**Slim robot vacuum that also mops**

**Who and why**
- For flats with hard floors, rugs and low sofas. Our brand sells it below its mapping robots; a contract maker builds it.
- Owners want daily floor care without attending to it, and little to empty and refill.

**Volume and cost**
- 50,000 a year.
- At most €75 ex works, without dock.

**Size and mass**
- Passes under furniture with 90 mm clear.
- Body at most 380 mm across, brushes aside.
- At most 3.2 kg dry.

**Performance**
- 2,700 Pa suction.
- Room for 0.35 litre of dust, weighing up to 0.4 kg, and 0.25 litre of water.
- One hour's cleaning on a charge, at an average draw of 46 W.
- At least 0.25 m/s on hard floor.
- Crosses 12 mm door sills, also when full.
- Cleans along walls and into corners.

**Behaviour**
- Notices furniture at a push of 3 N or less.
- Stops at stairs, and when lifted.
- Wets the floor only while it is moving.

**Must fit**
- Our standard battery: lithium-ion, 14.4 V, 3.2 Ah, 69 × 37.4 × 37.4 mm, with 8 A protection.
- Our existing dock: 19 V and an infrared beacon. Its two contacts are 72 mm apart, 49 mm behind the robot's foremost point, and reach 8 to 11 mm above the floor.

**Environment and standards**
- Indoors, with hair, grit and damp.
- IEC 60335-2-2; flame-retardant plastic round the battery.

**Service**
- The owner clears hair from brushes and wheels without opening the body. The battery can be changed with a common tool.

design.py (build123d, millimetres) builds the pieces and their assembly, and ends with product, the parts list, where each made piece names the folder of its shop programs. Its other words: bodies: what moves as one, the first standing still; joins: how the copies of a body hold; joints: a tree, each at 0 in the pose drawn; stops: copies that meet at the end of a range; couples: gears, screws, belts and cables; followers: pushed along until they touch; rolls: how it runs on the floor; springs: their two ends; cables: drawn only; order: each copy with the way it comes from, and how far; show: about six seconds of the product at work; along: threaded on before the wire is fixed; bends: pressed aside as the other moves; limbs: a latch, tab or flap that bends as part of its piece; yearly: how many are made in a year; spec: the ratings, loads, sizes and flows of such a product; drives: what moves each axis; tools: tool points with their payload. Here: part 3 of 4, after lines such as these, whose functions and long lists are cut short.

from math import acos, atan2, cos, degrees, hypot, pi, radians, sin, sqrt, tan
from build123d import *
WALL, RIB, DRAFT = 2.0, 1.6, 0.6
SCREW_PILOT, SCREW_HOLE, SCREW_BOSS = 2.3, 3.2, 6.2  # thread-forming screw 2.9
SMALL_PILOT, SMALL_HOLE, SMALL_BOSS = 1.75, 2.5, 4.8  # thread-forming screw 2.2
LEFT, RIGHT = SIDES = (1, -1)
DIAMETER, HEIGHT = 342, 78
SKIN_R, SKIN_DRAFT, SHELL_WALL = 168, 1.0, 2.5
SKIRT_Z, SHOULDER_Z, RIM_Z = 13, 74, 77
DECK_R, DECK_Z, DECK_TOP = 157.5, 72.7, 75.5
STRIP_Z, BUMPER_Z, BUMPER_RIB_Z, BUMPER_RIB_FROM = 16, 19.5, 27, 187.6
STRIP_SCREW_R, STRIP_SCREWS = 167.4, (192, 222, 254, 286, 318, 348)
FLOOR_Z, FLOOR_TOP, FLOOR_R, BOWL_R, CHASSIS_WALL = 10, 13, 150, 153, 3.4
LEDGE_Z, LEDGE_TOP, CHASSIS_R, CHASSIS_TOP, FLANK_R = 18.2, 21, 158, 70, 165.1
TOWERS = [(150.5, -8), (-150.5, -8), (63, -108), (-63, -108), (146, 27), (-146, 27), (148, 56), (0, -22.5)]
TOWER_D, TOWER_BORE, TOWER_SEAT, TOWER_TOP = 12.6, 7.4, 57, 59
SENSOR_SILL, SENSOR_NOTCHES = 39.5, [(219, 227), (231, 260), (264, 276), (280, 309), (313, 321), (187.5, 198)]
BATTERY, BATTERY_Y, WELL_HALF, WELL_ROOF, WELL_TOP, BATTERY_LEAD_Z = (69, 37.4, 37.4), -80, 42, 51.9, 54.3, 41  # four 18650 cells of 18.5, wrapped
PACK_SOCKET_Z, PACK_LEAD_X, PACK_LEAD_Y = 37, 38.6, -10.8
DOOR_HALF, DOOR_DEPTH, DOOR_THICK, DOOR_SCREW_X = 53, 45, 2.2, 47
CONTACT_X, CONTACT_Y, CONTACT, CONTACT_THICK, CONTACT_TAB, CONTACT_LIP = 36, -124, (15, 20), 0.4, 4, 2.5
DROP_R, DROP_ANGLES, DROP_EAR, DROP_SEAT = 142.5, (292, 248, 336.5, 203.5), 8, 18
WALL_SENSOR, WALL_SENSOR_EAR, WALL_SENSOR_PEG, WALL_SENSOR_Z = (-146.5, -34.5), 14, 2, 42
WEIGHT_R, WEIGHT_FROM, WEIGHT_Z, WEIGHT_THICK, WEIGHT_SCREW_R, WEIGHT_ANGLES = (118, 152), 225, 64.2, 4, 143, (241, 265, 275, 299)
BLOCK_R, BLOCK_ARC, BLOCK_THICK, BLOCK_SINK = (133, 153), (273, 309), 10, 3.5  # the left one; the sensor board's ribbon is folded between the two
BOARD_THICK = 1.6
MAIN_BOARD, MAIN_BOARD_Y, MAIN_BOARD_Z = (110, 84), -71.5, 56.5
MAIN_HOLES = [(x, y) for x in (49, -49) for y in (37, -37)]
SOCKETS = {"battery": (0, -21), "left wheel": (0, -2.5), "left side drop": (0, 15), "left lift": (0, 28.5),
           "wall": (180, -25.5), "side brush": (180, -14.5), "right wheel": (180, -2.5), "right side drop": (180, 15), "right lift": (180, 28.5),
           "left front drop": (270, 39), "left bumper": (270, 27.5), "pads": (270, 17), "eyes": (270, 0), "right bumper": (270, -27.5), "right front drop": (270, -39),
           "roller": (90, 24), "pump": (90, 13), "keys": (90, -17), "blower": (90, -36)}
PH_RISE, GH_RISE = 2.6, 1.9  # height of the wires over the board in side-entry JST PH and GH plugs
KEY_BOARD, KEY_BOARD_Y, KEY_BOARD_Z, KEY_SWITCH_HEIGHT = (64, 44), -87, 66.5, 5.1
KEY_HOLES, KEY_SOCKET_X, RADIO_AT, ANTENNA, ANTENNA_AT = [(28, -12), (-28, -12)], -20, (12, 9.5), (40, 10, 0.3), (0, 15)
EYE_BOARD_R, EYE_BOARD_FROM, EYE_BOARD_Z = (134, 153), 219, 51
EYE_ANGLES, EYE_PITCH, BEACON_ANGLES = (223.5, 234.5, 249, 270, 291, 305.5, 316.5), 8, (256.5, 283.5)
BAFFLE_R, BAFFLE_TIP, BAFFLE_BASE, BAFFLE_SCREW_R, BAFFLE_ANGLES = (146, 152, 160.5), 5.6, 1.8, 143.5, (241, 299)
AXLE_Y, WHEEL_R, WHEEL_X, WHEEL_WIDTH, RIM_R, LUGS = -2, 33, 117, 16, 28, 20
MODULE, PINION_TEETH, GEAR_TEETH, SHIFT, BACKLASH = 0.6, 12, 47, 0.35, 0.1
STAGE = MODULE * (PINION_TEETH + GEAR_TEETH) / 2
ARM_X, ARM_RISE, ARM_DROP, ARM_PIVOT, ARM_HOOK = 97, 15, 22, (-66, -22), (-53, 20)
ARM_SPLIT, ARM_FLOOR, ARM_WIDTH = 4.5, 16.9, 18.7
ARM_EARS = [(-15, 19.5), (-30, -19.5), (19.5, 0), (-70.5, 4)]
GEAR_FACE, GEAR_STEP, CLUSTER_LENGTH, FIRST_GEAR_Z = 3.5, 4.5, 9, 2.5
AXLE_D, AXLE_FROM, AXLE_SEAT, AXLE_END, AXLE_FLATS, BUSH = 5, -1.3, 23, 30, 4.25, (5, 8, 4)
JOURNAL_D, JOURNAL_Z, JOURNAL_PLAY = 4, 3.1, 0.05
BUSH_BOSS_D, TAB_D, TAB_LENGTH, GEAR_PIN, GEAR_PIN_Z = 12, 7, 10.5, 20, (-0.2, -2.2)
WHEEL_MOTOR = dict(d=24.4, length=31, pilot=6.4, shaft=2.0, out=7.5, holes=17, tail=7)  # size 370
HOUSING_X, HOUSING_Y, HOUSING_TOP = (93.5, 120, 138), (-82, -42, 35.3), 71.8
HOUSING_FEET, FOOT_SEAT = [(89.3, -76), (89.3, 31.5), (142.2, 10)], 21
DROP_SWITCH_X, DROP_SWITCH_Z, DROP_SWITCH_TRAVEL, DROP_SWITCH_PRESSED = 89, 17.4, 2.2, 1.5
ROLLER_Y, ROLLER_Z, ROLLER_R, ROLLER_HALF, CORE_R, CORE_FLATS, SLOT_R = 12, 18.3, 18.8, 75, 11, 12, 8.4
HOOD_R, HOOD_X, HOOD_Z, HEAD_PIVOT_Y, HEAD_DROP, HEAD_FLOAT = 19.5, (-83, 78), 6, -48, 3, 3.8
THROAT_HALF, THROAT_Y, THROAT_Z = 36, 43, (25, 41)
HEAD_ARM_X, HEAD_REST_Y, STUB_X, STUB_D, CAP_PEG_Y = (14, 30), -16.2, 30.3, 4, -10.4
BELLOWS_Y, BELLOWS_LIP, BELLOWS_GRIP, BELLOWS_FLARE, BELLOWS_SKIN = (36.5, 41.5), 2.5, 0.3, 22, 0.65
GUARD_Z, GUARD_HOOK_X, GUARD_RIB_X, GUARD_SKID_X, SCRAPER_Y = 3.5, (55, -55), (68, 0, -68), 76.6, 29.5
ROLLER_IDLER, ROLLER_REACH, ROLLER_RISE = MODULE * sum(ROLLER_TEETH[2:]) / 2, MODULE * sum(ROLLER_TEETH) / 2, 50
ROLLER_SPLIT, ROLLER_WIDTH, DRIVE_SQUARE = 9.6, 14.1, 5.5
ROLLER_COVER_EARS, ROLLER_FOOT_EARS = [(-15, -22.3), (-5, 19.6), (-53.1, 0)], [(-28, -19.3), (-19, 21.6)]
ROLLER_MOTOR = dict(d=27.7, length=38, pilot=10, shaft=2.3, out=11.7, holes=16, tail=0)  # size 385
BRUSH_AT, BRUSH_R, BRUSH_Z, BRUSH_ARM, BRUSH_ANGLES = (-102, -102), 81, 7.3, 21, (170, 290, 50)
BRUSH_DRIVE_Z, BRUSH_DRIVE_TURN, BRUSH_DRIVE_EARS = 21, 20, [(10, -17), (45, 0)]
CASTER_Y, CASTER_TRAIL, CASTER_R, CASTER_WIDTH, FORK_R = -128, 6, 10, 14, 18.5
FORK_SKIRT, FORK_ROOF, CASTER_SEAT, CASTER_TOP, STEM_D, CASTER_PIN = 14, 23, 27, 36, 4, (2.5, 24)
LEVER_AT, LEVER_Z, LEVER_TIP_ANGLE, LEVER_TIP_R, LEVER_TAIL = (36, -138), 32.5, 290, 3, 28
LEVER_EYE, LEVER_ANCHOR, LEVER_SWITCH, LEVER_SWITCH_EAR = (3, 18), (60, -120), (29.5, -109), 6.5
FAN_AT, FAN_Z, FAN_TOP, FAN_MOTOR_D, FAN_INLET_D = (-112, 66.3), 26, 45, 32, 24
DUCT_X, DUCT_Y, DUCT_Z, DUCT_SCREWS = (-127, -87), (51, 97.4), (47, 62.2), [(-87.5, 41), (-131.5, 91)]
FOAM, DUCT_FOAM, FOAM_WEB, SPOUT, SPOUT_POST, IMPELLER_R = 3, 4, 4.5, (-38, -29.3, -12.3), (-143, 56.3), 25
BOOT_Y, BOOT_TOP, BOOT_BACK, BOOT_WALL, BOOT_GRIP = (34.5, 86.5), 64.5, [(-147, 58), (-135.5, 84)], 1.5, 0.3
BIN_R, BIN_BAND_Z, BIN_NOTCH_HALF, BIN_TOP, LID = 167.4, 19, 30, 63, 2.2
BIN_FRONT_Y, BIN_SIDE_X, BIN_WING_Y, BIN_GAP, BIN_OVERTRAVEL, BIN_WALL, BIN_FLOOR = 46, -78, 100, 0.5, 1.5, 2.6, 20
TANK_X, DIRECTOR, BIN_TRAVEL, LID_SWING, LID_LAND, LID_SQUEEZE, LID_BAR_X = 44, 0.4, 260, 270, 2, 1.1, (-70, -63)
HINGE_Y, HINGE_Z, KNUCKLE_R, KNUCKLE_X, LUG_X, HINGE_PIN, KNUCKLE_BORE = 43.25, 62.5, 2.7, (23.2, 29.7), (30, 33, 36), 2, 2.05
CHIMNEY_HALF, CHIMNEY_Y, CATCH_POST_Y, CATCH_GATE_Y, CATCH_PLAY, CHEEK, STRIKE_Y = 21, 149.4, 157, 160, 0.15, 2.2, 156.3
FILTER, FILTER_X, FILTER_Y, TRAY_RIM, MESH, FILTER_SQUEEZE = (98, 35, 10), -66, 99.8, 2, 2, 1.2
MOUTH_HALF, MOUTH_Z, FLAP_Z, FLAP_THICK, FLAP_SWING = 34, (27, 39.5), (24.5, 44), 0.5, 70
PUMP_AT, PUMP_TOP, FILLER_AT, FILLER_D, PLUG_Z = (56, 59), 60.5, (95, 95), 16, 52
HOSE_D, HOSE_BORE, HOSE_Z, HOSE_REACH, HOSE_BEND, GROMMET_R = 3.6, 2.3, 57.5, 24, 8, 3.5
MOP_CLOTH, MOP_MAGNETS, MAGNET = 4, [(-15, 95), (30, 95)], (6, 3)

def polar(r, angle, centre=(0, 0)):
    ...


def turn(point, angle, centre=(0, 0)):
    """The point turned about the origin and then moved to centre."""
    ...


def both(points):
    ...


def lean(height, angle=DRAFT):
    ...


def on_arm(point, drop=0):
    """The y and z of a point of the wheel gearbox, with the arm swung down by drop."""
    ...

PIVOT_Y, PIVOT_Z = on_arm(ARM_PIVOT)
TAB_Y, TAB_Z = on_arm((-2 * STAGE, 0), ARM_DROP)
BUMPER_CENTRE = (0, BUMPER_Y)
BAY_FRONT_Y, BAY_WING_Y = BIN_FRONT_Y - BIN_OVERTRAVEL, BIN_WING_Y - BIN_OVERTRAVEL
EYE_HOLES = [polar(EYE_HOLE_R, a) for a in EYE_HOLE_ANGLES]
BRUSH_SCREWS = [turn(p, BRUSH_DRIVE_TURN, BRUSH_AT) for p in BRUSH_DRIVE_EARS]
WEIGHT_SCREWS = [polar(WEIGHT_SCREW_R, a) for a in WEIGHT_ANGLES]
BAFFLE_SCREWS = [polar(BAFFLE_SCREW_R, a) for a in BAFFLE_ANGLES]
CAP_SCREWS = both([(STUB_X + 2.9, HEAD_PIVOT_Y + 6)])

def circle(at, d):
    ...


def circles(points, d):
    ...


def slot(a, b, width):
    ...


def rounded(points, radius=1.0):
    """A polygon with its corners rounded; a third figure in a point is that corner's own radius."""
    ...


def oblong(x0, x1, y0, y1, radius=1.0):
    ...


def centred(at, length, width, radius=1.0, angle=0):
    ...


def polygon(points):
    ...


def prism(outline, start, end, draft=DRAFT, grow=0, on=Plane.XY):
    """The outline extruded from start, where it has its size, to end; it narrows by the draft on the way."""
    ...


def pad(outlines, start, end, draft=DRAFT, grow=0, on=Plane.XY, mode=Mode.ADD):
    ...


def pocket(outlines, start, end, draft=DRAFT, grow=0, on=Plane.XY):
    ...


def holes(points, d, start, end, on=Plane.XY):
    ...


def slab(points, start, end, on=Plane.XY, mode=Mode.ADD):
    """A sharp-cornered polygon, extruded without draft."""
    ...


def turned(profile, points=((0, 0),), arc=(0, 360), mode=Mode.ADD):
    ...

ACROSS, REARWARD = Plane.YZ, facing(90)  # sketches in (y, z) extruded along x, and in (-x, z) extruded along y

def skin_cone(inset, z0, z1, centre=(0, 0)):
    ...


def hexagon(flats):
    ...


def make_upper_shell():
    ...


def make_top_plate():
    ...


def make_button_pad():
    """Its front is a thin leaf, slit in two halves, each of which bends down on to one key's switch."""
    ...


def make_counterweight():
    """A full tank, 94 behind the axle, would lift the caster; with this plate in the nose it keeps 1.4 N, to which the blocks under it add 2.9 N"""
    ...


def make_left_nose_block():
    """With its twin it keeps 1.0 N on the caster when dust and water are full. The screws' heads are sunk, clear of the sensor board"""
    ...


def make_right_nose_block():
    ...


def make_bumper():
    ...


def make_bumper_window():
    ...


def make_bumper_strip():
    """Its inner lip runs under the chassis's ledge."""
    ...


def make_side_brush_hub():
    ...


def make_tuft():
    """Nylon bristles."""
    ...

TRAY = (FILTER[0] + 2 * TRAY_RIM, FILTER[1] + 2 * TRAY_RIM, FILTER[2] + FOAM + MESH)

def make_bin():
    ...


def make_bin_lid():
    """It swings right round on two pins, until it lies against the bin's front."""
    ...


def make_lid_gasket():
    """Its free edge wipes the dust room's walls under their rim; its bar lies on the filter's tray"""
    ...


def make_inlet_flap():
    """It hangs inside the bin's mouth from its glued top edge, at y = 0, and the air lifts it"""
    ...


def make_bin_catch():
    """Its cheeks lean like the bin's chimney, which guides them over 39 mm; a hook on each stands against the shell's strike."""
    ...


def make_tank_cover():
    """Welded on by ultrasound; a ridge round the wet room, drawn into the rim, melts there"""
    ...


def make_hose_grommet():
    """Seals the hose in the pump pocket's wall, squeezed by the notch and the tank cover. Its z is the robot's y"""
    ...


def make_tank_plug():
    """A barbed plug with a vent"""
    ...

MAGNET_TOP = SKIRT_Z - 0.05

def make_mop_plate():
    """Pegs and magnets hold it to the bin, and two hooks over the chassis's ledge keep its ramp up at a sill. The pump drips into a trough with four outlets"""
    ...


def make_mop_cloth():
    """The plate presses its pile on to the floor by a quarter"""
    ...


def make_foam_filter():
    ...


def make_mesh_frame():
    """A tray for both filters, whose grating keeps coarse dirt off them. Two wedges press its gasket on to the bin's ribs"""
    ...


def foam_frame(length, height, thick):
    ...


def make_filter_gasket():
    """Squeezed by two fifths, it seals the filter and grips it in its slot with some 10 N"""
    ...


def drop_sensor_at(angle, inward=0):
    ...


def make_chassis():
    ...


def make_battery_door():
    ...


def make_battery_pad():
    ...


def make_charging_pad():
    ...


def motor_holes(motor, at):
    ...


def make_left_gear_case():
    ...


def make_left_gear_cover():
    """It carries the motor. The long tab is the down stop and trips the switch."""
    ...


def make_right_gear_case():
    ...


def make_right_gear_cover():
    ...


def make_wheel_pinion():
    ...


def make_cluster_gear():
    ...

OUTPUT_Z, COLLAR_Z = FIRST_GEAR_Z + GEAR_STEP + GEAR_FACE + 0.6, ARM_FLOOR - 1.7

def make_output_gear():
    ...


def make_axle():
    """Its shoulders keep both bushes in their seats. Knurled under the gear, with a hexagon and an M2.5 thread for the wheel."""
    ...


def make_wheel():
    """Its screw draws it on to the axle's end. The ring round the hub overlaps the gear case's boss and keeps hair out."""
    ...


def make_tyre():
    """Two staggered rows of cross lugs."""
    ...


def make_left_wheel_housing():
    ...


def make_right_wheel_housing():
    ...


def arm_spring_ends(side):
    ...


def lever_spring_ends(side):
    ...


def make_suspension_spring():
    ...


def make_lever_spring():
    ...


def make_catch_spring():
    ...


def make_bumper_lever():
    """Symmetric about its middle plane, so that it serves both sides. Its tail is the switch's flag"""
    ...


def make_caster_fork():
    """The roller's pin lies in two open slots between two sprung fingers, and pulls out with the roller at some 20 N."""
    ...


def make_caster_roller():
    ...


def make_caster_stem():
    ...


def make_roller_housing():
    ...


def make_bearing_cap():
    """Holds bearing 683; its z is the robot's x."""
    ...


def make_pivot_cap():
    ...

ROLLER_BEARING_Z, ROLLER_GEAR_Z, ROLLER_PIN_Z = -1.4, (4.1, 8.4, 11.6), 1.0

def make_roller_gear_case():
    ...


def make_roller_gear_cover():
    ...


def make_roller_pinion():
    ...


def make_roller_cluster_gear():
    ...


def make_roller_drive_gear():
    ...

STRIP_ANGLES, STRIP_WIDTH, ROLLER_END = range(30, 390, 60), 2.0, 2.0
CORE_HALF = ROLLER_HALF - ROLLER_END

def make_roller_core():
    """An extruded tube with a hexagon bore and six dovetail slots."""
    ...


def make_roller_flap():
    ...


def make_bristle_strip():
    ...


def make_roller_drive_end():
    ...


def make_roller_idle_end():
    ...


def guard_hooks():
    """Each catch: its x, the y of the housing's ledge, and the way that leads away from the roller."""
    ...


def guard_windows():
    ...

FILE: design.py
def make_guard():
    """Ribs locate it on the housing. Its catches bear on 45 degree ramps, and let go at a pull of 20 to 30 N in the opening."""
    (x0, x1), front, rear = HOOD_X, -21, ROLLER_Y + HOOD_R + 6.5
    stop_y, catch_z = -18, ROLLER_Z + 1.55
    stop_z = ROLLER_Z + (FLOOR_Z - ROLLER_Z - (stop_y + RIB / 2 - HEAD_PIVOT_Y) * sin(radians(HEAD_FLOAT))) / cos(radians(HEAD_FLOAT))
    with BuildPart() as guard:
        pad([oblong(x0 - 2.2, x1 - 0.3, front, rear, 3)], HOOD_Z, GUARD_Z + 1.2, 0)
        pad([oblong(x0 - 2.2, x1 - 0.3, front, rear, 3)], GUARD_Z + 1.2, GUARD_Z, 30)
        pocket([oblong(-ROLLER_HALF - 0.5, ROLLER_HALF + 0.5, ROLLER_Y - 14.5, ROLLER_Y + 14.5, 2)], GUARD_Z, HOOD_Z, -20)
        pocket([oblong(-CORE_HALF + 1, CORE_HALF - 1, SCRAPER_Y - 0.6, SCRAPER_Y + 0.6, 0.1)], GUARD_Z, HOOD_Z, 0)
        # The up stop, a tab behind the bearing cap, and two inside the housing's end
        pad([slot((-20, stop_y), (20, stop_y), RIB)], HOOD_Z, stop_z, 0)
        pad([slot((x0 - 1.1, ROLLER_Y - 6), (x0 - 1.1, ROLLER_Y + 6), 1.8)], HOOD_Z, HOOD_Z + 6, 1)
        pad([slot((x0 + 3.05, ROLLER_Y + way * 10), (x0 + 3.05, ROLLER_Y + way * 16), 1.8) for way in SIDES], HOOD_Z, HOOD_Z + 3, 1)
        pad([centred((x, ROLLER_Y + way * (HOOD_R + 3)), 10, RIB, 0.7) for x in GUARD_RIB_X for way in SIDES], HOOD_Z, HOOD_Z + 5, 1)
        # Two skids, on which the head rides the floor in the middle of its float
        skid = [(ROLLER_Y - 13, GUARD_Z + 1.2), (ROLLER_Y - 3, 0), (ROLLER_Y + 3, 0), (ROLLER_Y + 13, GUARD_Z + 1.2)]
        side = extrude(ACROSS * polygon(skid), 100, both=True, mode=Mode.PRIVATE)
        add([prism(centred((s * GUARD_SKID_X, ROLLER_Y), 2, 30, 0.5), GUARD_Z + 1.2, -1, 1) & side for s in SIDES])
        pad([oblong(x - 4, x + 4, y + way * 0.05, y + way * 2.1, 0.5) for x, y, way in guard_hooks()], HOOD_Z, catch_z + 3.6)
        add(guard_windows(), mode=Mode.SUBTRACT)
        for x, y, way in guard_hooks():
            slab([(y + way * 0.6, catch_z - 0.55), (y - way * 0.7, catch_z + 0.75), (y - way * 0.7, catch_z + 1.1), (y + way * 0.6, catch_z + 3.4)], x - 3.2, x + 3.2, ACROSS)
    return guard.part


def scraper_section():
    """An arrow head and a shoulder keep it in the guard's slot."""
    return [(-0.4, HOOD_Z + 1.6), (-1.1, HOOD_Z), (-0.6, HOOD_Z), (-0.6, GUARD_Z), (-1.2, GUARD_Z), (-2.2, 0), (-1.5, 0), (0.6, GUARD_Z - 0.3), (0.6, HOOD_Z), (1.1, HOOD_Z), (0.4, HOOD_Z + 1.6)]


def make_scraper():
    with BuildPart() as scraper:
        slab(scraper_section(), -CORE_HALF + 1.2, CORE_HALF - 1.2)
    return scraper.part


def make_bellows():
    """Its z is the robot's y. The collar grips the throat; the bin bends the lip back, which so stays shut while the head floats."""
    mouth = oblong(-THROAT_HALF, THROAT_HALF, *THROAT_Z, 0.6)
    (start, waist), lip, wall, taper = BELLOWS_Y, BIN_FRONT_Y + BELLOWS_LIP, 1.2, 4
    with BuildPart() as bellows:
        pad([mouth], start, waist, 0, grow=wall)
        pad([mouth], waist, lip, -BELLOWS_FLARE, grow=wall)
        pocket([mouth], start, waist, 0, grow=-BELLOWS_GRIP)
        thin = wall + lean(taper, BELLOWS_FLARE) - BELLOWS_SKIN
        pocket([mouth], waist, waist + taper, -degrees(atan2(thin + BELLOWS_GRIP, taper)), grow=-BELLOWS_GRIP)
        pocket([mouth], waist + taper, lip, -BELLOWS_FLARE, grow=thin)
    return bellows.part


# Fan
def duct_room():
    return prism(oblong(-DUCT_X[1] + WALL, -DUCT_X[0] - WALL, DUCT_Z[0] + WALL, DUCT_Z[1] - WALL, 1.5), DUCT_Y[1], DUCT_Y[0] + WALL, on=REARWARD)


def make_fan_duct():
    floor, roof = DUCT_Z
    with BuildPart() as duct:
        pad([oblong(*DUCT_X, DUCT_Y[0], DUCT_Y[1] + 5, 3)], floor, roof)
        pad([slot(DUCT_SCREWS[0], (DUCT_X[1] - 5, DUCT_Y[0] + 4), 8), slot(DUCT_SCREWS[1], FAN_AT, 8), circle(FAN_AT, FAN_INLET_D + 10)], floor, floor + WALL, 0)
        slab([(-150, DUCT_Y[1]), (-70, DUCT_Y[1]), (-70, 120), (-150, 120)], floor, roof, mode=Mode.SUBTRACT)
        add(duct_room(), mode=Mode.SUBTRACT)
        holes([FAN_AT], FAN_INLET_D, floor, floor + 4)
        holes(DUCT_SCREWS, SCREW_HOLE, floor, floor + WALL)
    return duct.part


def make_inlet_gasket():
    with BuildPart() as gasket:
        with BuildSketch():
            Circle(FAN_INLET_D / 2 + 5)
            Circle(FAN_INLET_D / 2 + 0.5, mode=Mode.SUBTRACT)
        extrude(amount=FOAM)
    return gasket.part


def make_duct_gasket():
    """The latched bin squeezes it by over a quarter."""
    return foam_frame(DUCT_X[1] - DUCT_X[0] + 3, DUCT_Z[1] - DUCT_Z[0] + 3, DUCT_FOAM)


def boot_room(inset):
    """The exhaust boot's outside, or a face that lies inset within it, running on through the shell."""
    (x0, y0), (x1, y1) = BOOT_BACK
    back = rounded([(-200, 0), (x0, 0), (x0, y0, 10), (2 * x1 - x0, 2 * y1 - y0), (-200, 2 * y1 - y0)], 3)
    return prism(oblong(*BOOT_Y, LEDGE_TOP, BOOT_TOP, 4), -200, -100, 0, -inset, ACROSS) & prism(back, 0, HEIGHT, 0, -inset)


def make_exhaust_boot():
    """It grips the blower's spout, and its rim presses on the shell round the grille."""
    spout = oblong(FAN_AT[1] + SPOUT[1], FAN_AT[1] + SPOUT[2], FAN_Z, FAN_TOP, 0.5)
    with BuildPart() as boot:
        add(boot_room(0) & skin_cone(SHELL_WALL - BOOT_GRIP, SKIRT_Z, SHOULDER_Z))
        add(boot_room(BOOT_WALL), mode=Mode.SUBTRACT)
        pocket([spout], BOOT_BACK[0][0] + 1, FAN_AT[0] + SPOUT[0], 0, -BOOT_GRIP, ACROSS)
    return boot.part


def make_fan_cradle():
    r = FAN_MOTOR_D / 2
    with BuildPart() as cradle:
        turned([(r - 5, FLOOR_TOP), (r + 3, FLOOR_TOP), (r + 3.2, FAN_Z), (r, FAN_Z), (r - 0.1, FLOOR_TOP + 3), (r - 5, FLOOR_TOP + 3)])
    return cradle.part


def make_felt_washer():
    with BuildPart() as washer:
        with BuildSketch():
            Circle(6.7)
            Circle(3.2, mode=Mode.SUBTRACT)
        extrude(amount=1)
    return washer.part


# Boards
def make_main_board():
    with BuildPart() as board:
        with BuildSketch():
            RectangleRounded(*MAIN_BOARD, 3)
            with Locations(*MAIN_HOLES):
                Circle(SCREW_HOLE / 2, mode=Mode.SUBTRACT)
        extrude(amount=BOARD_THICK)
    return board.part


def make_button_board():
    with BuildPart() as board:
        with BuildSketch():
            RectangleRounded(*KEY_BOARD, 3)
            with Locations(*KEY_HOLES):
                Circle(SMALL_HOLE / 2, mode=Mode.SUBTRACT)
        extrude(amount=BOARD_THICK)
    return board.part


def make_sensor_board():
    inner, outer = EYE_BOARD_R
    with BuildPart() as board:
        turned([(inner, 0), (outer, 0), (outer, BOARD_THICK), (inner, BOARD_THICK)], arc=(EYE_BOARD_FROM, 540 - EYE_BOARD_FROM))
        holes(EYE_HOLES, SMALL_HOLE, 0, BOARD_THICK)
    return board.part

def make_sensor_baffle():
    """A fin stands between each emitter and its receiver; the bar at its tip stops what the bumper's window mirrors back."""
    (inner, outer, tip), base = BAFFLE_R, SENSOR_SILL + BAFFLE_BASE
    with BuildPart() as baffle:
        turned([(inner, SENSOR_SILL), (outer, SENSOR_SILL), (outer, base), (inner, base)], arc=(EYE_ANGLES[0] - 2, EYE_ANGLES[-1] + 2))
        pad([centred(polar((outer + tip) / 2 - 1, a), tip - outer + 2, BAFFLE_TIP + 0.4, 0.5, a) for a in EYE_ANGLES], SENSOR_SILL, base, 0)
        pad([slot(at, polar(inner + 2, a), 6.4) for at, a in zip(BAFFLE_SCREWS, BAFFLE_ANGLES)], SENSOR_SILL, base, 0)
        fins = [centred(polar((inner + tip) / 2, a), tip - inner - 0.4, RIB, 0.4, a) for a in EYE_ANGLES]
        pad(fins + [centred(polar(tip - 0.9, a), RIB, BAFFLE_TIP + 0.2, 0.4, a) for a in EYE_ANGLES], base, EYE_BOARD_Z - BOARD_THICK - 0.2)
        holes(BAFFLE_SCREWS, SMALL_HOLE, SENSOR_SILL, base)
    return baffle.part


# Bought parts
def make_screw(d, length, head, height, tapping=True):
    r, tip = d / 2, (0.8 * d if tapping else 0.3)
    with BuildPart() as screw:
        turned([(0, -length), (0.1 * d if tapping else r - tip, -length), (r, tip - length), (r, 0), (head / 2, 0), (head / 2, 0.55 * height), (0.32 * head, height), (0, height)])
        pocket([centred((0, 0), 0.5 * head, 0.6, 0.1, a) for a in (0, 90)], height, 0.4 * height, 0)
    return screw.part


def make_door_screw():
    with BuildPart() as screw:
        turned([(0, -8), (1.2, -8), (1.5, -7.7), (1.5, -1.86), (3.36, 0), (0, 0)])
        slab(hexagon(2), -1.3, 0, mode=Mode.SUBTRACT)
    return screw.part


def make_pin(d, length, edge=None):
    with BuildPart() as pin:
        Cylinder(d / 2, length, align=(Align.CENTER, Align.CENTER, Align.MIN))
        chamfer(pin.edges().filter_by(GeomType.CIRCLE), edge or d / 10)
    return pin.part


def make_sleeve(bore, outer, length, start=0):
    with BuildPart() as sleeve:
        turned([(bore / 2, start), (outer / 2, start), (outer / 2, start + length), (bore / 2, start + length)])
    return sleeve.part


def make_clip():
    with BuildPart() as clip:
        with BuildSketch():
            Circle(3.5)
            Circle(1.6, mode=Mode.SUBTRACT)
            Polygon((0, -1.35), (4, -1.5), (4, 1.5), (0, 1.35), align=None, mode=Mode.SUBTRACT)
        extrude(amount=0.6)
    return clip.part


def make_motor(size):
    """The can with its magnets; the face is on z = 0. A tail holds the Hall sensor's board."""
    r, length, bore = size["d"] / 2, size["length"], size["shaft"] / 2 + 0.02
    with BuildPart() as motor:
        turned([(bore, 1.6), (size["pilot"] / 2, 1.6), (size["pilot"] / 2, 0), (r - 0.6, 0), (r, -0.6), (r, -length), (4, -length), (4, -length - 1.5), (bore, -length - 1.5),
                (bore, 3 - length), (r - 3.5, 3 - length), (r - 3.5, -4), (bore, -4)])
        if size["tail"]:
            turned([(4, -length), (r - 0.4, -length), (r - 0.4, -length - 1.5), (4, -length - 1.5)])
            pad([oblong(2 - r, 5 - r, -5, 5)], -length - 1.5, -length - 6, 0)
        else:
            pad([centred((0, y), 3, 0.6, 0.1) for y in (r - 3, 3 - r)], -length, -length - 4, 0)
        holes(motor_holes(size, 0), 2.5, -4, 0)
    return motor.part


def make_rotor(size):
    r, length, shaft, tail = size["d"] / 2 - 3.9, size["length"], size["shaft"] / 2, size["tail"]
    with BuildPart() as rotor:
        turned([(0, size["out"]), (shaft, size["out"]), (shaft, -4.1), (r, -4.1), (r, 3.1 - length), (shaft, 3.1 - length), (shaft, -length - 2.5), (0, -length - 2.5)])
        if tail:
            pad([circle((0, 0), 12)], -length - 2.5, -length - tail + 1.5, 0)  # encoder magnet
    return rotor.part


def make_blower():
    r, spout = 28.5, oblong(SPOUT[0], 0, *SPOUT[1:])
    with BuildPart() as blower:
        pad([circle((0.5, -1.3), 2 * r), spout], FAN_Z, FAN_TOP, 0)
        pad([circle((0, 0), FAN_MOTOR_D)], FLOOR_TOP + 3, FAN_Z, 0)
        pocket([circle((0.5, -1.3), 2 * r - 3), oblong(-45, 0, SPOUT[1] + 1.5, SPOUT[2] - 1.5)], FAN_Z + 1.5, FAN_TOP - 1.5, 0)
        holes([(0, 0)], FAN_INLET_D, FAN_TOP - 2, FAN_TOP)
        holes([(0, 0)], 24, FLOOR_TOP + 4.5, FAN_Z - 0.5)
        holes([(0, 0)], 3.04, FAN_Z - 1, FAN_Z + 2)
    return blower.part


def make_impeller():
    """It turns clockwise from above, as the scroll opens, and its blades lean back. At 24000 rpm its tips run at 63 m/s, which gives 2700 Pa."""
    with BuildPart() as impeller:
        turned([(0, FLOOR_TOP + 4.6), (11.6, FLOOR_TOP + 4.6), (11.6, FAN_Z - 0.6), (1.5, FAN_Z - 0.6), (1.5, FAN_Z + 2.5), (IMPELLER_R, FAN_Z + 2.5),
                (IMPELLER_R, FAN_Z + 3.7), (5, FAN_Z + 4.5), (2, FAN_Z + 9), (0, FAN_Z + 9)])
        pad([slot(polar(11, a), polar(IMPELLER_R - 0.7, a + 38), 1) for a in range(0, 360, 40)], FAN_Z + 3, FAN_TOP - 2.5, 0)
    return impeller.part


def make_brush_drive():
    z, reach = BRUSH_DRIVE_Z, 28
    with BuildPart() as drive:
        pad([[(0, 0, 10), (reach, 0, 13)]], z, z + 10, 0)
        pad([circle((reach, 0), 24.4)], z + 10, z + 32, 0)
        pad([slot(p, (min(p[0], reach), 0), 7) for p in BRUSH_DRIVE_EARS], z, z + WALL, 0)
        holes(BRUSH_DRIVE_EARS, SCREW_HOLE, z, z + WALL)
        holes([(0, 0)], 6.04, z, z + 8)
        holes([(0, 0)], 16, z + 2, z + 6)
    return drive.part


def make_brush_shaft():
    z = BRUSH_DRIVE_Z
    with BuildPart() as shaft:
        turned([(0, z - 4), (3, z - 4), (3, z + 2.1), (7.5, z + 2.1), (7.5, z + 5.9), (3, z + 5.9), (3, z + 7.9), (0, z + 7.9)])
        pad([centred((0, 0), 5, 5, 1.4)], z - 4, BRUSH_Z + 2.9, 0)
        holes([(0, 0)], 2.5, BRUSH_Z, BRUSH_Z + 10.5)
    return shaft.part


def make_battery():
    length, width, height = BATTERY
    with BuildPart() as pack:
        pad([centred((0, height / 2), width, height, 9)], -length / 2, length / 2, 0, on=ACROSS)
        pad([oblong(length / 2 - 1, PACK_LEAD_X + 2.4, PACK_LEAD_Y - 1.5, PACK_LEAD_Y + 1.5)], height - 12, height - 9, 0)  # the lead's relief
    return pack.part


def make_battery_socket():
    """It slides down a notch in the well's wall, where the main board keeps it, and takes the pack's plug from below."""
    top = WELL_TOP
    with BuildPart() as socket:
        pad([oblong(BATTERY[0] / 2 + 1.6, WELL_HALF - 0.9, -6.5, 6.5, 0.5), oblong(WELL_HALF - 2, WELL_HALF + 4, -4.85, 4.85, 0.5), oblong(WELL_HALF + 2.9, WELL_HALF + 4.2, -6.5, 6.5, 0.5)], PACK_SOCKET_Z, top, 0)
        pad([oblong(WELL_HALF - 2, WELL_HALF + 2, -4, -2, 0.5)], top, MAIN_BOARD_Z - 0.3, 0)
    return socket.part


def make_drop_sensor():
    """+x is outwards. Emitter and receiver look down, either side of a divider."""
    with BuildPart() as sensor:
        pad([centred((0, 0), 10, 20, 2)], FLOOR_TOP, FLOOR_TOP + 13, 0)
        pad([centred((0, 0), 6, 16, 2)], FLOOR_Z + 0.5, FLOOR_TOP, 0)
        pad([slot((0, 0), (-DROP_EAR, 0), 5.4)], DROP_SEAT, DROP_SEAT + 1.5, 0)
        holes([(0, 4), (0, -4)], 4, FLOOR_Z, FLOOR_TOP + 1)
        holes([(-DROP_EAR, 0)], SMALL_HOLE, DROP_SEAT, DROP_SEAT + 2)
    return sensor.part


def make_wall_sensor():
    with BuildPart() as sensor:
        pad([centred((0, 0), 9, 20, 2)], 0, 10, 0)
        pad([slot((0, 0), (0, WALL_SENSOR_EAR), 5.4)], 0, 1.5, 0)
        holes([(4, 5), (-4, 5)], 4, -5, -2.5, ACROSS)
        holes([(0, WALL_SENSOR_EAR)], SMALL_HOLE, 0, 2)
        holes([(WALL_SENSOR_PEG, 0)], 2.1, 0, 2)
    return sensor.part


def make_optical_switch():
    """The slot is open towards -y, round z = 0; it has an ear on either side."""
    with BuildPart() as switch:
        pad([oblong(-2.4, 2.4, -3.5, 4.5, 0.3)], -3.5, 3.8, 0)
        pad([slot((-LEVER_SWITCH_EAR, 0), (LEVER_SWITCH_EAR, 0), 4.6)], -3.5, -2.3, 0)
        pocket([oblong(-4, 4, -5, 2, 0.3)], -1.5, 1.5, 0)
        holes(both([(LEVER_SWITCH_EAR, 0)]), SMALL_HOLE, -4, -2)
    return switch.part


PLUNGER_TOP = TAB_Z - TAB_D / 2 + DROP_SWITCH_PRESSED
DROP_SWITCH_TOP = PLUNGER_TOP - DROP_SWITCH_TRAVEL - 0.4


def make_microswitch():
    top = DROP_SWITCH_TOP
    with BuildPart() as switch:
        pad([centred((0, 0), 5.8, 12.8, 0.4)], DROP_SWITCH_Z - 2, top, 0)
        pad([slot((0, 0), (-6, 0), 5)], DROP_SWITCH_Z, DROP_SWITCH_Z + 1.5, 0)
        holes([(-6, 0)], SMALL_HOLE, DROP_SWITCH_Z, DROP_SWITCH_Z + 2)
        pocket([centred((0, 0), 3, 2.1, 0.3)], top - 1, top, 0)
        pocket([centred((0, 0), 4.2, 3.3, 0.3)], top - 2 - DROP_SWITCH_TRAVEL, top - 1, 0)
    return switch.part


def make_plunger():
    with BuildPart() as plunger:
        pad([centred((0, 0), 2.9, 2, 0.3)], DROP_SWITCH_TOP - 1, PLUNGER_TOP, 0)
        pad([centred((0, 0), 4.1, 3.2, 0.3)], DROP_SWITCH_TOP - 2, DROP_SWITCH_TOP - 1, 0)
    return plunger.part


def make_pump():
    with BuildPart() as pump:
        pad([circle((0, 0), 15)], BIN_FLOOR, PUMP_TOP, 0)
        pad([circle((0, 0), 4)], FLOOR_Z, BIN_FLOOR, 0)
        pad([circle((0, HOSE_Z), HOSE_BORE + 0.2)], 6, 12.5, 0, on=REARWARD)
        holes([(0, 0)], 2, FLOOR_Z, HOSE_Z + 1.2)
        holes([(0, HOSE_Z)], 1.6, 0, 13, REARWARD)
    return pump.part


def make_drip_valve():
    with BuildPart() as valve:
        turned([(1.9, SKIRT_Z - 0.2), (3.1, SKIRT_Z - 0.2), (3.1, FLOOR_Z - 0.6), (1.3, FLOOR_Z - 3), (0.6, FLOOR_Z - 3), (1.3, FLOOR_Z), (1.9, FLOOR_Z)])
    return valve.part


def make_antenna():
    with BuildPart() as antenna:
        pad([centred((0, 0), *ANTENNA[:2])], 0, -ANTENNA[2], 0)
        pad([centred((0, 0), 3, 4, 0.5)], -ANTENNA[2], -1.6, 0)  # the lead's joint
    return antenna.part


def make_hose():
    """From the pump's nipple over the wall and down to the tank's floor."""
    with BuildPart() as hose:
        with BuildLine(ACROSS) as path:
            FilletPolyline((7.6, HOSE_Z), (HOSE_REACH, HOSE_Z), (HOSE_REACH, BIN_FLOOR + 1.5), radius=HOSE_BEND)
        with BuildSketch(Plane((0, 7.6, HOSE_Z), z_dir=(0, 1, 0))) as section:
            Circle(HOSE_D / 2)
            Circle(HOSE_BORE / 2, mode=Mode.SUBTRACT)
        sweep(section.sketch, path.line)
    return hose.part


def make_contact_block(wall, pins=0):
    """It slides down a notch in a wall; its face is on y = 0, and its body lies towards -y."""
    with BuildPart() as block:
        pad([oblong(-5.95, 5.95, -wall - 0.8, -0.12, 0.1)], 0, 10.9, -DRAFT)
        pad([oblong(-7, 7, -wall - 1, -wall, 0.3)], 0, 10.9, 0)
        if pins:
            pad([oblong(-7, 7, -0.35, 0.3, 0.1)], 0, 10.9, 0)
            pad(circles([(-2.5, 5), (2.5, 5)], 1.5), 0, pins, 0, on=REARWARD)
    return block.part


def make_pleated_filter():
    length, height, depth = FILTER
    folds = [(-length / 2 + 2 + k * (length - 4) / 32, 1 + (depth - 2.4) * (k % 2)) for k in range(33)]
    with BuildPart() as pleats:
        pad([centred((0, 0), length, height, 1)], 0, depth, 0)
        pocket([centred((0, 0), length - 5, height - 4, 1)], 0, depth, 0)
        slab(folds + [(x, z + 0.8) for x, z in folds[::-1]], 1.5 - height / 2, height / 2 - 1.5, Plane.XZ)
    return pleats.part


def socket_at(name):
    """The middle of a socket's mouth on the main board, and the way it looks."""
    angle, place = SOCKETS[name]
    x, y = polar(1, angle)
    return ((x * MAIN_BOARD[0] / 2, place) if angle in (0, 180) else (place, y * MAIN_BOARD[1] / 2)), angle


def gearbox_frame(origin, rise, side=LEFT):
    return Plane(origin, x_dir=(0, *polar(1, -rise)), z_dir=(side, 0, 0)).location


def along(a, b):
    return Plane(a, z_dir=b - a).location


if __name__ == "__main__":
    ARMS = [gearbox_frame((s * ARM_X, AXLE_Y, WHEEL_R), ARM_RISE, s) for s in SIDES]
    WHEELS = [arm * Pos(0, 0, WHEEL_X - ARM_X) for arm in ARMS]
    ROLLER = gearbox_frame((0, ROLLER_Y, ROLLER_Z), ROLLER_RISE)
    DRIVE = ROLLER * Pos(0, 0, HOOD_X[1])
    BRUSH, CASTER, FAN, OVER, HERE = Pos(*BRUSH_AT), Pos(0, CASTER_Y), Pos(*FAN_AT), Rot(180, 0, 0), Location()
    CASSETTE = Pos(FILTER_X, FILTER_Y, BIN_FLOOR + TRAY[1] / 2) * ACROSS.location
    SWITCHES = [Pos(s * DROP_SWITCH_X, TAB_Y) * Rot(0, 0, 90 - 90 * s) for s in SIDES]
    screw, long_screw, small_screw = make_screw(2.9, 9.5, 5.5, 2.4), make_screw(2.9, 16, 5.5, 2.4), make_screw(2.2, 6.5, 4.2, 1.8)
    motor_screw, hub_screw, door_screw = make_screw(2.5, 5, 5, 2.1, False), make_screw(2.5, 6, 5, 2.1, False), make_door_screw()
    washer, insert, magnet, hinge_pin = make_sleeve(2.7, 6, 0.5), make_sleeve(3, 4, 4, -4), make_pin(*MAGNET, 0.15), make_pin(HINGE_PIN, 12)
    bush, inner_bush = make_sleeve(*BUSH), make_sleeve(JOURNAL_D, *BUSH[1:])
    gear_pin, pivot_pin, wheel_motor, wheel_rotor = make_pin(2, GEAR_PIN), make_pin(3, 26), make_motor(WHEEL_MOTOR), make_rotor(WHEEL_MOTOR)
    wheel_pinion, cluster_gear, output_gear, axle, wheel, tyre = make_wheel_pinion(), make_cluster_gear(), make_output_gear(), make_axle(), make_wheel(), make_tyre()
    suspension_spring, lever_spring, lever, optical_switch = make_suspension_spring(), make_lever_spring(), make_bumper_lever(), make_optical_switch()
    microswitch, plunger, drop_sensor, contact, pivot_cap = make_microswitch(), make_plunger(), make_drop_sensor(), make_charging_pad(), make_pivot_cap()
    flap, bristle_strip, tuft = make_roller_flap(), make_bristle_strip(), make_tuft()
    assembly = Compound(children=[
        HERE * make_chassis(),  # Chassis-1
        HERE * make_upper_shell(),  # Upper shell-1
        HERE * make_top_plate(),  # Top plate-1
        HERE * make_button_pad(),  # Button pad-1
        *[Pos(*at, TOWER_SEAT) * OVER * screw for at in TOWERS],  # Shell screw
        Pos(0, 0, WEIGHT_Z) * make_counterweight(),  # Counterweight-1
        Pos(0, 0, WEIGHT_Z - BLOCK_THICK) * make_left_nose_block(),  # Left nose block-1
        Pos(0, 0, WEIGHT_Z - BLOCK_THICK) * make_right_nose_block(),  # Right nose block-1
        *[Pos(*at, WEIGHT_Z - BLOCK_THICK + BLOCK_SINK) * OVER * long_screw for at in WEIGHT_SCREWS],  # Counterweight screw
        HERE * make_bumper(),  # Bumper-1
        HERE * make_bumper_window(),  # Bumper window-1
        HERE * make_bumper_strip(),  # Bumper strip-1
        *[Pos(*polar(STRIP_SCREW_R, a, BUMPER_CENTRE), STRIP_Z + 2) * OVER * small_screw for a in STRIP_SCREWS],  # Strip screw
        *[Pos(s * LEVER_AT[0], LEVER_AT[1], LEVER_Z) * Rot(0, 90 - 90 * s, 0) * lever for s in SIDES],  # Bumper lever
        *[Pos(*at, LEVER_Z + 3.2) * washer for at in both([LEVER_AT])],  # Lever washer
        *[Pos(*at, LEVER_Z + 3.7) * small_screw for at in both([LEVER_AT])],  # Lever screw
        *[along(*lever_spring_ends(s)) * lever_spring for s in SIDES],  # Lever spring
        *[Pos(*at, LEVER_Z) * optical_switch for at in both([LEVER_SWITCH])],  # Bumper switch
        *[Pos(*at, LEVER_Z - 2.3) * small_screw for at in both([(LEVER_SWITCH[0] - LEVER_SWITCH_EAR, LEVER_SWITCH[1])])],  # Bumper switch screw
        ARMS[0] * make_left_gear_case(),  # Left gear case-1
        ARMS[1] * make_right_gear_case(),  # Right gear case-1
        ARMS[0] * make_left_gear_cover(),  # Left gear cover-1
        ARMS[1] * make_right_gear_cover(),  # Right gear cover-1
        *[arm * Pos(x, s * y, ARM_SPLIT - WALL) * OVER * small_screw for arm, s in zip(ARMS, SIDES) for x, y in ARM_EARS],  # Gear case screw
        *[arm * Pos(ARM_PIVOT[0], s * ARM_PIVOT[1], HOUSING_X[0] + 0.25 - ARM_X) * pivot_pin for arm, s in zip(ARMS, SIDES)],  # Pivot pin
        *[arm * Pos(-k * STAGE, 0, z) * gear_pin for arm in ARMS for k, z in enumerate(GEAR_PIN_Z, 1)],  # Gear pin
        *[arm * Pos(0, 0, ARM_FLOOR) * bush for arm in ARMS],  # Outer bush
        *[arm * Pos(0, 0, AXLE_FROM + 0.2) * inner_bush for arm in ARMS],  # Inner bush
        *[arm * Pos(-3 * STAGE, 0) * wheel_motor for arm in ARMS],  # Wheel motor
        *[arm * Pos(-3 * STAGE, 0) * wheel_rotor for arm in ARMS],  # Wheel motor rotor
        *[arm * Pos(*at, WALL) * motor_screw for arm in ARMS for at in motor_holes(WHEEL_MOTOR, -3 * STAGE)],  # Wheel motor screw
        *[arm * Pos(-3 * STAGE, 0, FIRST_GEAR_Z - 0.2) * wheel_pinion for arm in ARMS],  # Wheel pinion
        *[arm * Pos(-k * STAGE, 0, FIRST_GEAR_Z + (2 - k) * GEAR_STEP) * cluster_gear for arm in ARMS for k in (1, 2)],  # Cluster gear
        *[arm * Pos(0, 0, OUTPUT_Z) * output_gear for arm in ARMS],  # Output gear
        *[arm * axle for arm in ARMS],  # Axle
        *[place * wheel for place in WHEELS],  # Wheel
        *[place * tyre for place in WHEELS],  # Tyre
        *[arm * Pos(0, 0, AXLE_END + WALL) * hub_screw for arm in ARMS],  # Wheel screw
        HERE * make_left_wheel_housing(),  # Left wheel housing-1
        HERE * make_right_wheel_housing(),  # Right wheel housing-1
        *[Pos(*at, FOOT_SEAT + WALL) * screw for at in both(HOUSING_FEET)],  # Housing screw
        *[along(*arm_spring_ends(s)) * suspension_spring for s in SIDES],  # Suspension spring
        *[place * microswitch for place in SWITCHES],  # Wheel-drop switch
        *[place * plunger for place in SWITCHES],  # Switch plunger
        *[place * Pos(-6, 0, DROP_SWITCH_Z + 1.5) * small_screw for place in SWITCHES],  # Wheel-drop switch screw
        CASTER * make_caster_fork(),  # Caster fork-1
        CASTER * make_caster_stem(),  # Caster stem-1
        CASTER * Pos(0, 0, CASTER_TOP + 0.32) * make_clip(),  # Caster clip-1
        CASTER * Pos(0, CASTER_TRAIL, CASTER_R) * ACROSS.location * make_caster_roller(),  # Caster roller-1
        CASTER * Pos(-CASTER_PIN[1] / 2, CASTER_TRAIL, CASTER_R) * ACROSS.location * make_pin(*CASTER_PIN),  # Caster pin-1
        HERE * make_roller_housing(),  # Roller housing-1
        *[Pos(*at, ROLLER_Z + STUB_D / 2 + 0.2) * pivot_cap for at in CAP_SCREWS],  # Pivot cap
        *[Pos(*at, ROLLER_Z + STUB_D / 2 + 0.2 + WALL) * small_screw for at in CAP_SCREWS],  # Pivot cap screw
        REARWARD.location * make_bellows(),  # Bellows-1
        DRIVE * make_roller_gear_case(),  # Roller gear case-1
        DRIVE * make_roller_gear_cover(),  # Roller gear cover-1
        *[DRIVE * Pos(*at, ROLLER_SPLIT + WALL) * small_screw for at in ROLLER_COVER_EARS],  # Roller cover screw
        *[DRIVE * Pos(*at, -WALL) * OVER * small_screw for at in ROLLER_FOOT_EARS],  # Roller case screw
        DRIVE * Pos(-ROLLER_REACH, 0) * make_motor(ROLLER_MOTOR),  # Roller motor-1
        DRIVE * Pos(-ROLLER_REACH, 0) * make_rotor(ROLLER_MOTOR),  # Roller motor rotor-1
        *[DRIVE * Pos(*at, WALL) * motor_screw for at in motor_holes(ROLLER_MOTOR, -ROLLER_REACH)],  # Roller motor screw
        DRIVE * Pos(-ROLLER_REACH, 0, ROLLER_GEAR_Z[1] - 0.8) * make_roller_pinion(),  # Roller pinion-1
        DRIVE * Pos(-ROLLER_IDLER, 0) * make_roller_cluster_gear(),  # Roller cluster gear-1
        DRIVE * Pos(-ROLLER_IDLER, 0, ROLLER_PIN_Z) * make_pin(2, 12),  # Roller gear pin-1
        DRIVE * make_roller_drive_gear(),  # Roller drive gear-1
        DRIVE * Pos(0, 0, ROLLER_BEARING_Z) * make_sleeve(12.96, 19, 5),  # Drive bearing outer-1
        DRIVE * Pos(0, 0, ROLLER_BEARING_Z) * make_sleeve(10, 12.9, 5),  # Drive bearing inner-1
        ROLLER * make_roller_core(),  # Roller core-1
        *[ROLLER * Rot(0, 0, a) * flap for a in STRIP_ANGLES[::2]],  # Roller flap
        *[ROLLER * Rot(0, 0, a) * bristle_strip for a in STRIP_ANGLES[1::2]],  # Bristle strip
        ROLLER * Pos(0, 0, CORE_HALF) * make_roller_drive_end(),  # Roller drive end-1
        ROLLER * Pos(0, 0, -CORE_HALF) * OVER * make_roller_idle_end(),  # Roller idle end-1
        ROLLER * Pos(0, 0, -CORE_HALF - 7) * make_pin(3, 14),  # Roller pin-1
        ROLLER * Pos(0, 0, -ROLLER_HALF - 4) * make_sleeve(3, 4.3, 3),  # End bearing inner-1
        ROLLER * Pos(0, 0, -ROLLER_HALF - 4) * make_sleeve(4.36, 7, 3),  # End bearing outer-1
        ACROSS.location * make_bearing_cap(),  # Bearing cap-1
        HERE * make_guard(),  # Guard-1
        Pos(0, SCRAPER_Y) * ACROSS.location * make_scraper(),  # Scraper-1
        BRUSH * Rot(0, 0, BRUSH_DRIVE_TURN) * make_brush_drive(),  # Side brush gearmotor-1
        BRUSH * Rot(0, 0, BRUSH_ANGLES[0]) * make_brush_shaft(),  # Side brush shaft-1
        *[Pos(*at, BRUSH_DRIVE_Z + WALL) * screw for at in BRUSH_SCREWS],  # Gearmotor screw
        BRUSH * Pos(0, 0, BRUSH_DRIVE_Z - 1) * make_felt_washer(),  # Felt washer-1
        BRUSH * Rot(0, 0, BRUSH_ANGLES[0]) * make_side_brush_hub(),  # Side brush hub-1
        *[BRUSH * Rot(0, 0, a) * tuft for a in BRUSH_ANGLES],  # Bristle tuft
        BRUSH * Pos(0, 0, BRUSH_Z + 0.7) * OVER * make_screw(2.5, 8, 5, 2.1, False),  # Side brush screw-1
        FAN * make_fan_cradle(),  # Fan cradle-1
        FAN * make_blower(),  # Blower-1
        FAN * make_impeller(),  # Blower impeller-1
        HERE * make_exhaust_boot(),  # Exhaust boot-1
        FAN * Pos(0, 0, DUCT_Z[0] - FOAM) * make_inlet_gasket(),  # Inlet gasket-1
        HERE * make_fan_duct(),  # Fan duct-1
        Pos(sum(DUCT_X) / 2, DUCT_Y[1], sum(DUCT_Z) / 2) * REARWARD.location * make_duct_gasket(),  # Duct gasket-1
        *[Pos(*at, DUCT_Z[0] + WALL) * screw for at in DUCT_SCREWS],  # Duct screw
        HERE * make_bin(),  # Bin-1
        HERE * make_bin_lid(),  # Bin lid-1
        Pos(0, 0, BIN_TOP - LID_LAND - FOAM) * make_lid_gasket(),  # Lid gasket-1
        Pos(0, BIN_FRONT_Y + BIN_WALL - lean(FLAP_Z[1] - BIN_FLOOR), FLAP_Z[1]) * Rot(DRAFT, 0, 0) * REARWARD.location * make_inlet_flap(),  # Inlet flap-1
        *[Pos(s * LUG_X[2], HINGE_Y, HINGE_Z) * Rot(0, -90 * s, 0) * hinge_pin for s in SIDES],  # Hinge pin
        HERE * make_tank_cover(),  # Tank cover-1
        Pos(*FILLER_AT) * make_tank_plug(),  # Tank plug-1
        HERE * make_bin_catch(),  # Bin catch-1
        Pos(0, CATCH_POST_Y, BIN_FLOOR) * make_catch_spring(),  # Catch spring-1
        Pos(0, CATCH_POST_Y, BIN_FLOOR - WALL - 0.5) * washer,  # Catch washer-1
        Pos(0, CATCH_POST_Y, BIN_FLOOR - WALL - 0.5) * OVER * small_screw,  # Catch screw-1
        CASSETTE * make_mesh_frame(),  # Mesh frame-1
        CASSETTE * Pos(0, 0, FILTER[2]) * make_foam_filter(),  # Foam filter-1
        CASSETTE * make_pleated_filter(),  # Pleated filter-1
        CASSETTE * Pos(0, 0, -FOAM) * make_filter_gasket(),  # Filter gasket-1
        Pos(*PUMP_AT) * make_pump(),  # Water pump-1
        Pos(*PUMP_AT) * make_drip_valve(),  # Drip valve-1
        Pos(*PUMP_AT) * make_hose(),  # Suction hose-1
        Pos(*PUMP_AT) * REARWARD.location * make_hose_grommet(),  # Hose grommet-1
        Pos(PUMP_AT[0], BIN_FRONT_Y, PLUG_Z) * Rot(0, 0, 180) * make_contact_block(BIN_WALL - 0.3),  # Tank contacts-1
        Pos(PUMP_AT[0], BAY_FRONT_Y, PLUG_Z) * make_contact_block(CHASSIS_WALL - 0.35, BIN_OVERTRAVEL + 0.1),  # Spring contacts-1
        HERE * make_mop_plate(),  # Mop plate-1
        HERE * make_mop_cloth(),  # Mop cloth-1
        *[Pos(*at, SKIRT_Z) * magnet for at in MOP_MAGNETS],  # Bin magnet
        *[Pos(*at, MAGNET_TOP - MAGNET[1]) * magnet for at in MOP_MAGNETS],  # Mop magnet
        Pos(0, BATTERY_Y, FLOOR_Z + DOOR_THICK + 1) * make_battery(),  # Battery-1
        Pos(0, BATTERY_Y) * make_battery_socket(),  # Battery socket-1
        Pos(0, BATTERY_Y, WELL_ROOF - 2) * make_battery_pad(),  # Battery pad-1
        Pos(0, BATTERY_Y, FLOOR_Z) * make_battery_door(),  # Battery door-1
        *[Pos(*at, FLOOR_Z + DOOR_THICK) * OVER * insert for at in both([(DOOR_SCREW_X, BATTERY_Y)])],  # Door insert
        *[Pos(*at, FLOOR_Z) * OVER * door_screw for at in both([(DOOR_SCREW_X, BATTERY_Y)])],  # Door screw
        *[Pos(*at, FLOOR_Z - CONTACT_THICK) * contact for at in both([(CONTACT_X, CONTACT_Y)])],  # Charging pad
        *[Pos(*drop_sensor_at(a)) * Rot(0, 0, a) * drop_sensor for a in DROP_ANGLES],  # Drop sensor
        *[Pos(*drop_sensor_at(a, DROP_EAR), DROP_SEAT + 1.5) * small_screw for a in DROP_ANGLES],  # Drop sensor screw
        Pos(*WALL_SENSOR, WALL_SENSOR_Z) * make_wall_sensor(),  # Wall sensor-1
        Pos(*WALL_SENSOR, WALL_SENSOR_Z) * Pos(0, WALL_SENSOR_EAR, 1.5) * small_screw,  # Wall sensor screw-1
        Pos(0, MAIN_BOARD_Y, MAIN_BOARD_Z) * make_main_board(),  # Main board-1
        *[Pos(x, y + MAIN_BOARD_Y, MAIN_BOARD_Z + BOARD_THICK) * screw for x, y in MAIN_HOLES],  # Main board screw
        Pos(0, KEY_BOARD_Y, KEY_BOARD_Z) * make_button_board(),  # Button board-1
        *[Pos(x, y + KEY_BOARD_Y, KEY_BOARD_Z) * OVER * small_screw for x, y in KEY_HOLES],  # Button board screw
        Pos(*ANTENNA_AT, DECK_Z) * make_antenna(),  # Antenna-1
        Pos(0, 0, EYE_BOARD_Z) * Rot(0, 180, 0) * make_sensor_board(),  # Sensor board-1
        *[Pos(*at, EYE_BOARD_Z - BOARD_THICK) * OVER * small_screw for at in EYE_HOLES],  # Sensor board screw
        HERE * make_sensor_baffle(),  # Sensor baffle-1
        *[Pos(*at, SENSOR_SILL + BAFFLE_BASE) * small_screw for at in BAFFLE_SCREWS],  # Baffle screw
    ])


UP, DOWN, FORWARD, BACK, X = [0, 0, 1], [0, 0, -1], [0, -1, 0], [0, 1, 0], [1, 0, 0]
WHITE, DARK, BLACK, SMOKED, NATURAL = "#e9e9e9 plastic", "#3c3c3e plastic", "black plastic", "#55555a plastic", "#efeadb plastic"


def made(material, finish, *names, **more):
    return {name: {"folder": name.lower().replace(" ", "_"), "material": material, "finish": finish, **more} for name in names}


def bought(what, *names, **more):
    return {name: {"bought": what, **more} for name in names}

def copies(name, *numbers):
    return [f"{name}-{k}" for k in (range(1, numbers[0] + 1) if len(numbers) == 1 else range(numbers[0], numbers[1] + 1))]


def put(names, way=UP, travel=80):
    return {"put": [names] if isinstance(names, str) else names, "from": way, "travel": travel}


def hinge(name, on, at, axis, **more):
    return {"name": name, "type": "hinge", "on": on, "moves": name, "at": list(at), "axis": axis, **more}


def slide(name, on, at, axis, travel, **more):
    return {"name": name, "type": "slide", "on": on, "moves": name, "at": list(at), "axis": axis, "range": [0, travel], **more}


def tapped(d, pitch, start, end):
    return {"male": False, "d": d, "pitch": pitch, "from": list(start), "to": list(end)}


def motor_threads(motor):
    return [tapped(2.5, 0.45, (*at, 0), (*at, -4)) for at in motor_holes(motor, 0)]


def spring(copy, first, second, ends):
    return {"copy": copy, "from": [first, list(ends[0])], "to": [second, list(ends[1])]}


def wheel_module(side):
    """Bodies, joins, joints and steps of one wheel module and the bumper lever on its side."""
    k, name = (1, "left") if side == LEFT else (2, "right")
    one, pair, four = lambda piece: f"{piece}-{k}", lambda piece: copies(piece, 2 * k - 1, 2 * k), copies("Gear case screw", 4 * k - 3, 4 * k)
    case, cover, housing = [f"{name.title()} {piece}-1" for piece in ("gear case", "gear cover", "wheel housing")]
    arm, wheel, second, first, rotor, plunger, lever = [f"{name} {body}" for body in ("arm", "wheel", "second gear", "first gear", "rotor", "plunger", "lever")]
    out, inward, x = [side, 0, 0], [-side, 0, 0], side * (ARM_X + GEAR_STEP * 2)
    ratio, (second_gear, first_gear), outer_bush, inner_bush = -GEAR_TEETH / PINION_TEETH, pair("Cluster gear"), one("Outer bush"), one("Inner bush")
    return {
        "bodies": {arm: [case, cover, *four, one("Pivot pin"), *pair("Gear pin"), outer_bush, inner_bush, one("Wheel motor"), *pair("Wheel motor screw")],
                   wheel: [one(piece) for piece in ("Axle", "Output gear", "Wheel", "Tyre", "Wheel screw")], second: [second_gear], first: [first_gear],
                   rotor: [one("Wheel motor rotor"), one("Wheel pinion")], plunger: [one("Switch plunger")], lever: [one("Bumper lever")]},
        "joins": [[one("Pivot pin"), case, "press"], *[[pin, case, "press"] for pin in pair("Gear pin")], [outer_bush, case, "press"], [inner_bush, cover, "press"],
                  [one("Wheel pinion"), one("Wheel motor rotor"), "press"], [one("Output gear"), one("Axle"), "press"], [one("Tyre"), one("Wheel"), "overmould"]],
        "joints": [hinge(arm, "frame", (x, PIVOT_Y, PIVOT_Z), [-1, 0, 0], range=[0, ARM_DROP], lifted=True),
                   *[hinge(body, arm, (x, *on_arm((-n * STAGE, 0))), X) for n, body in enumerate((wheel, second, first, rotor))],
                   slide(plunger, "frame", (side * DROP_SWITCH_X, TAB_Y, DROP_SWITCH_TOP - 0.8), DOWN, DROP_SWITCH_TRAVEL),
                   hinge(lever, "frame", (side * LEVER_AT[0], LEVER_AT[1], LEVER_Z), [0, 0, side], range=[0, 18])],
        "stops": [{"joint": arm, "at": 0, "between": [case, housing]}, {"joint": arm, "at": ARM_DROP, "between": [cover, "Chassis-1"]}],
        "couples": [{"follows": second, "drive": wheel, "ratio": ratio, "between": [second_gear, one("Output gear")]},
                    {"follows": first, "drive": second, "ratio": ratio, "between": [first_gear, second_gear]},
                    {"follows": rotor, "drive": first, "ratio": ratio, "between": [one("Wheel pinion"), first_gear]}],
        "followers": [{"joint": plunger, "between": [one("Switch plunger"), cover], "toward": -1}, {"joint": lever, "between": [one("Bumper lever"), "Bumper-1"], "toward": -1}],
        "springs": [spring(one("Suspension spring"), arm, "frame", arm_spring_ends(side)), spring(one("Lever spring"), lever, "frame", lever_spring_ends(side))],
        "drives": [{"joint": wheel, "by": [one("Wheel motor"), one("Wheel motor rotor")], "rated": 0.18, "peak": 0.7, "speed": 500}],
        "steps": [
            {"group": f"{name} axle", "steps": [{"put": [one("Axle")]}, put(one("Output gear"), inward, 20)]},
            {"group": f"{name} tyred wheel", "steps": [{"put": [one("Wheel")]}, {"put": [one("Tyre")], "in_place": "poured"}]},
            {"group": f"{name} motor cover", "steps": [{"put": [cover]}, put(inner_bush, out, 10), put([one("Wheel motor"), one("Wheel motor rotor")], inward, 20),
                                                       put(pair("Wheel motor screw"), out, 10), put(one("Wheel pinion"), out, 10)]},
            {"group": arm, "steps": [{"put": [case]}, put([outer_bush, *pair("Gear pin"), one("Pivot pin")], inward, 30), put(f"@{name} axle", inward, 35), put(second_gear, inward, 20),
                                     put(first_gear, inward, 20), put(f"@{name} motor cover", inward, 20), put(four, inward, 10), put(f"@{name} tyred wheel", out, 20), put(one("Wheel screw"), out, 10)]},
            put([one("Wheel-drop switch"), one("Switch plunger")]), put(one("Wheel-drop switch screw")), put(f"@{arm}"), put(housing), put(copies("Housing screw", 3 * k - 2, 3 * k)),
            put(one("Suspension spring")), put(one("Bumper switch")), put(one("Bumper switch screw")), put(one("Bumper lever")), put(one("Lever washer")), put(one("Lever screw")), put(one("Lever spring"))]}


MODULES = [wheel_module(side) for side in SIDES]


def of_both(key):
    return [item for module in MODULES for item in module[key]]


OUT_LEFT, OUT_RIGHT = X, [-1, 0, 0]
FLAP_ROOT_Z = MOUTH_Z[1] + 0.5
STRIPS = copies("Roller flap", 3) + copies("Bristle strip", 3)


def loom(d, colours, corners, bodies=("frame",), flat=UP):
    """Cores side by side through the corners, bent at over three diameters. The first points lie on the bodies named, the rest on the last of them."""
    corners, half = [Vector(corner) for corner in corners], (len(colours) - 1) / 2
    ways = [(b - a).normalized() for a, b in zip(corners, corners[1:])]
    across = [ways[-1].cross(Vector(flat))]
    for after, before in zip(ways[::-1], ways[-2::-1]):
        across.insert(0, across[0] - (after + before) * (across[0].dot(before) / (1 + after.dot(before))))
    points = [(corners[0], ways[0], across[0])]
    for k, corner in enumerate(corners[1:-1]):
        in_plane = half * d * across[k].cross(ways[k].cross(ways[k + 1]).normalized()).length
        reach = (3.2 * d + in_plane) * tan(acos(ways[k].dot(ways[k + 1])) / 2)
        points += [(corner - ways[k] * reach, ways[k], across[k]), (corner + ways[k + 1] * reach, ways[k + 1], across[k + 1])]
    points.append((corners[-1], ways[-1], across[-1]))
    return [{"d": d, "finish": f"{colour} rubber", "through": [[bodies[min(k, len(bodies) - 1)], list(at + side * (n - half) * 1.05 * d), list(way)] for k, (at, way, side) in enumerate(points)]}
            for n, colour in enumerate(colours)]


def plug(name, straight, across=0, depth=4, rise=PH_RISE):
    """The last two corners of a run that ends in the plug in one of the main board's sockets."""
    (x, y), angle = socket_at(name)
    return [(*turn((reach, across), angle, (x, y + MAIN_BOARD_Y)), MAIN_BOARD_Z + BOARD_THICK + rise) for reach in (straight, -depth)]
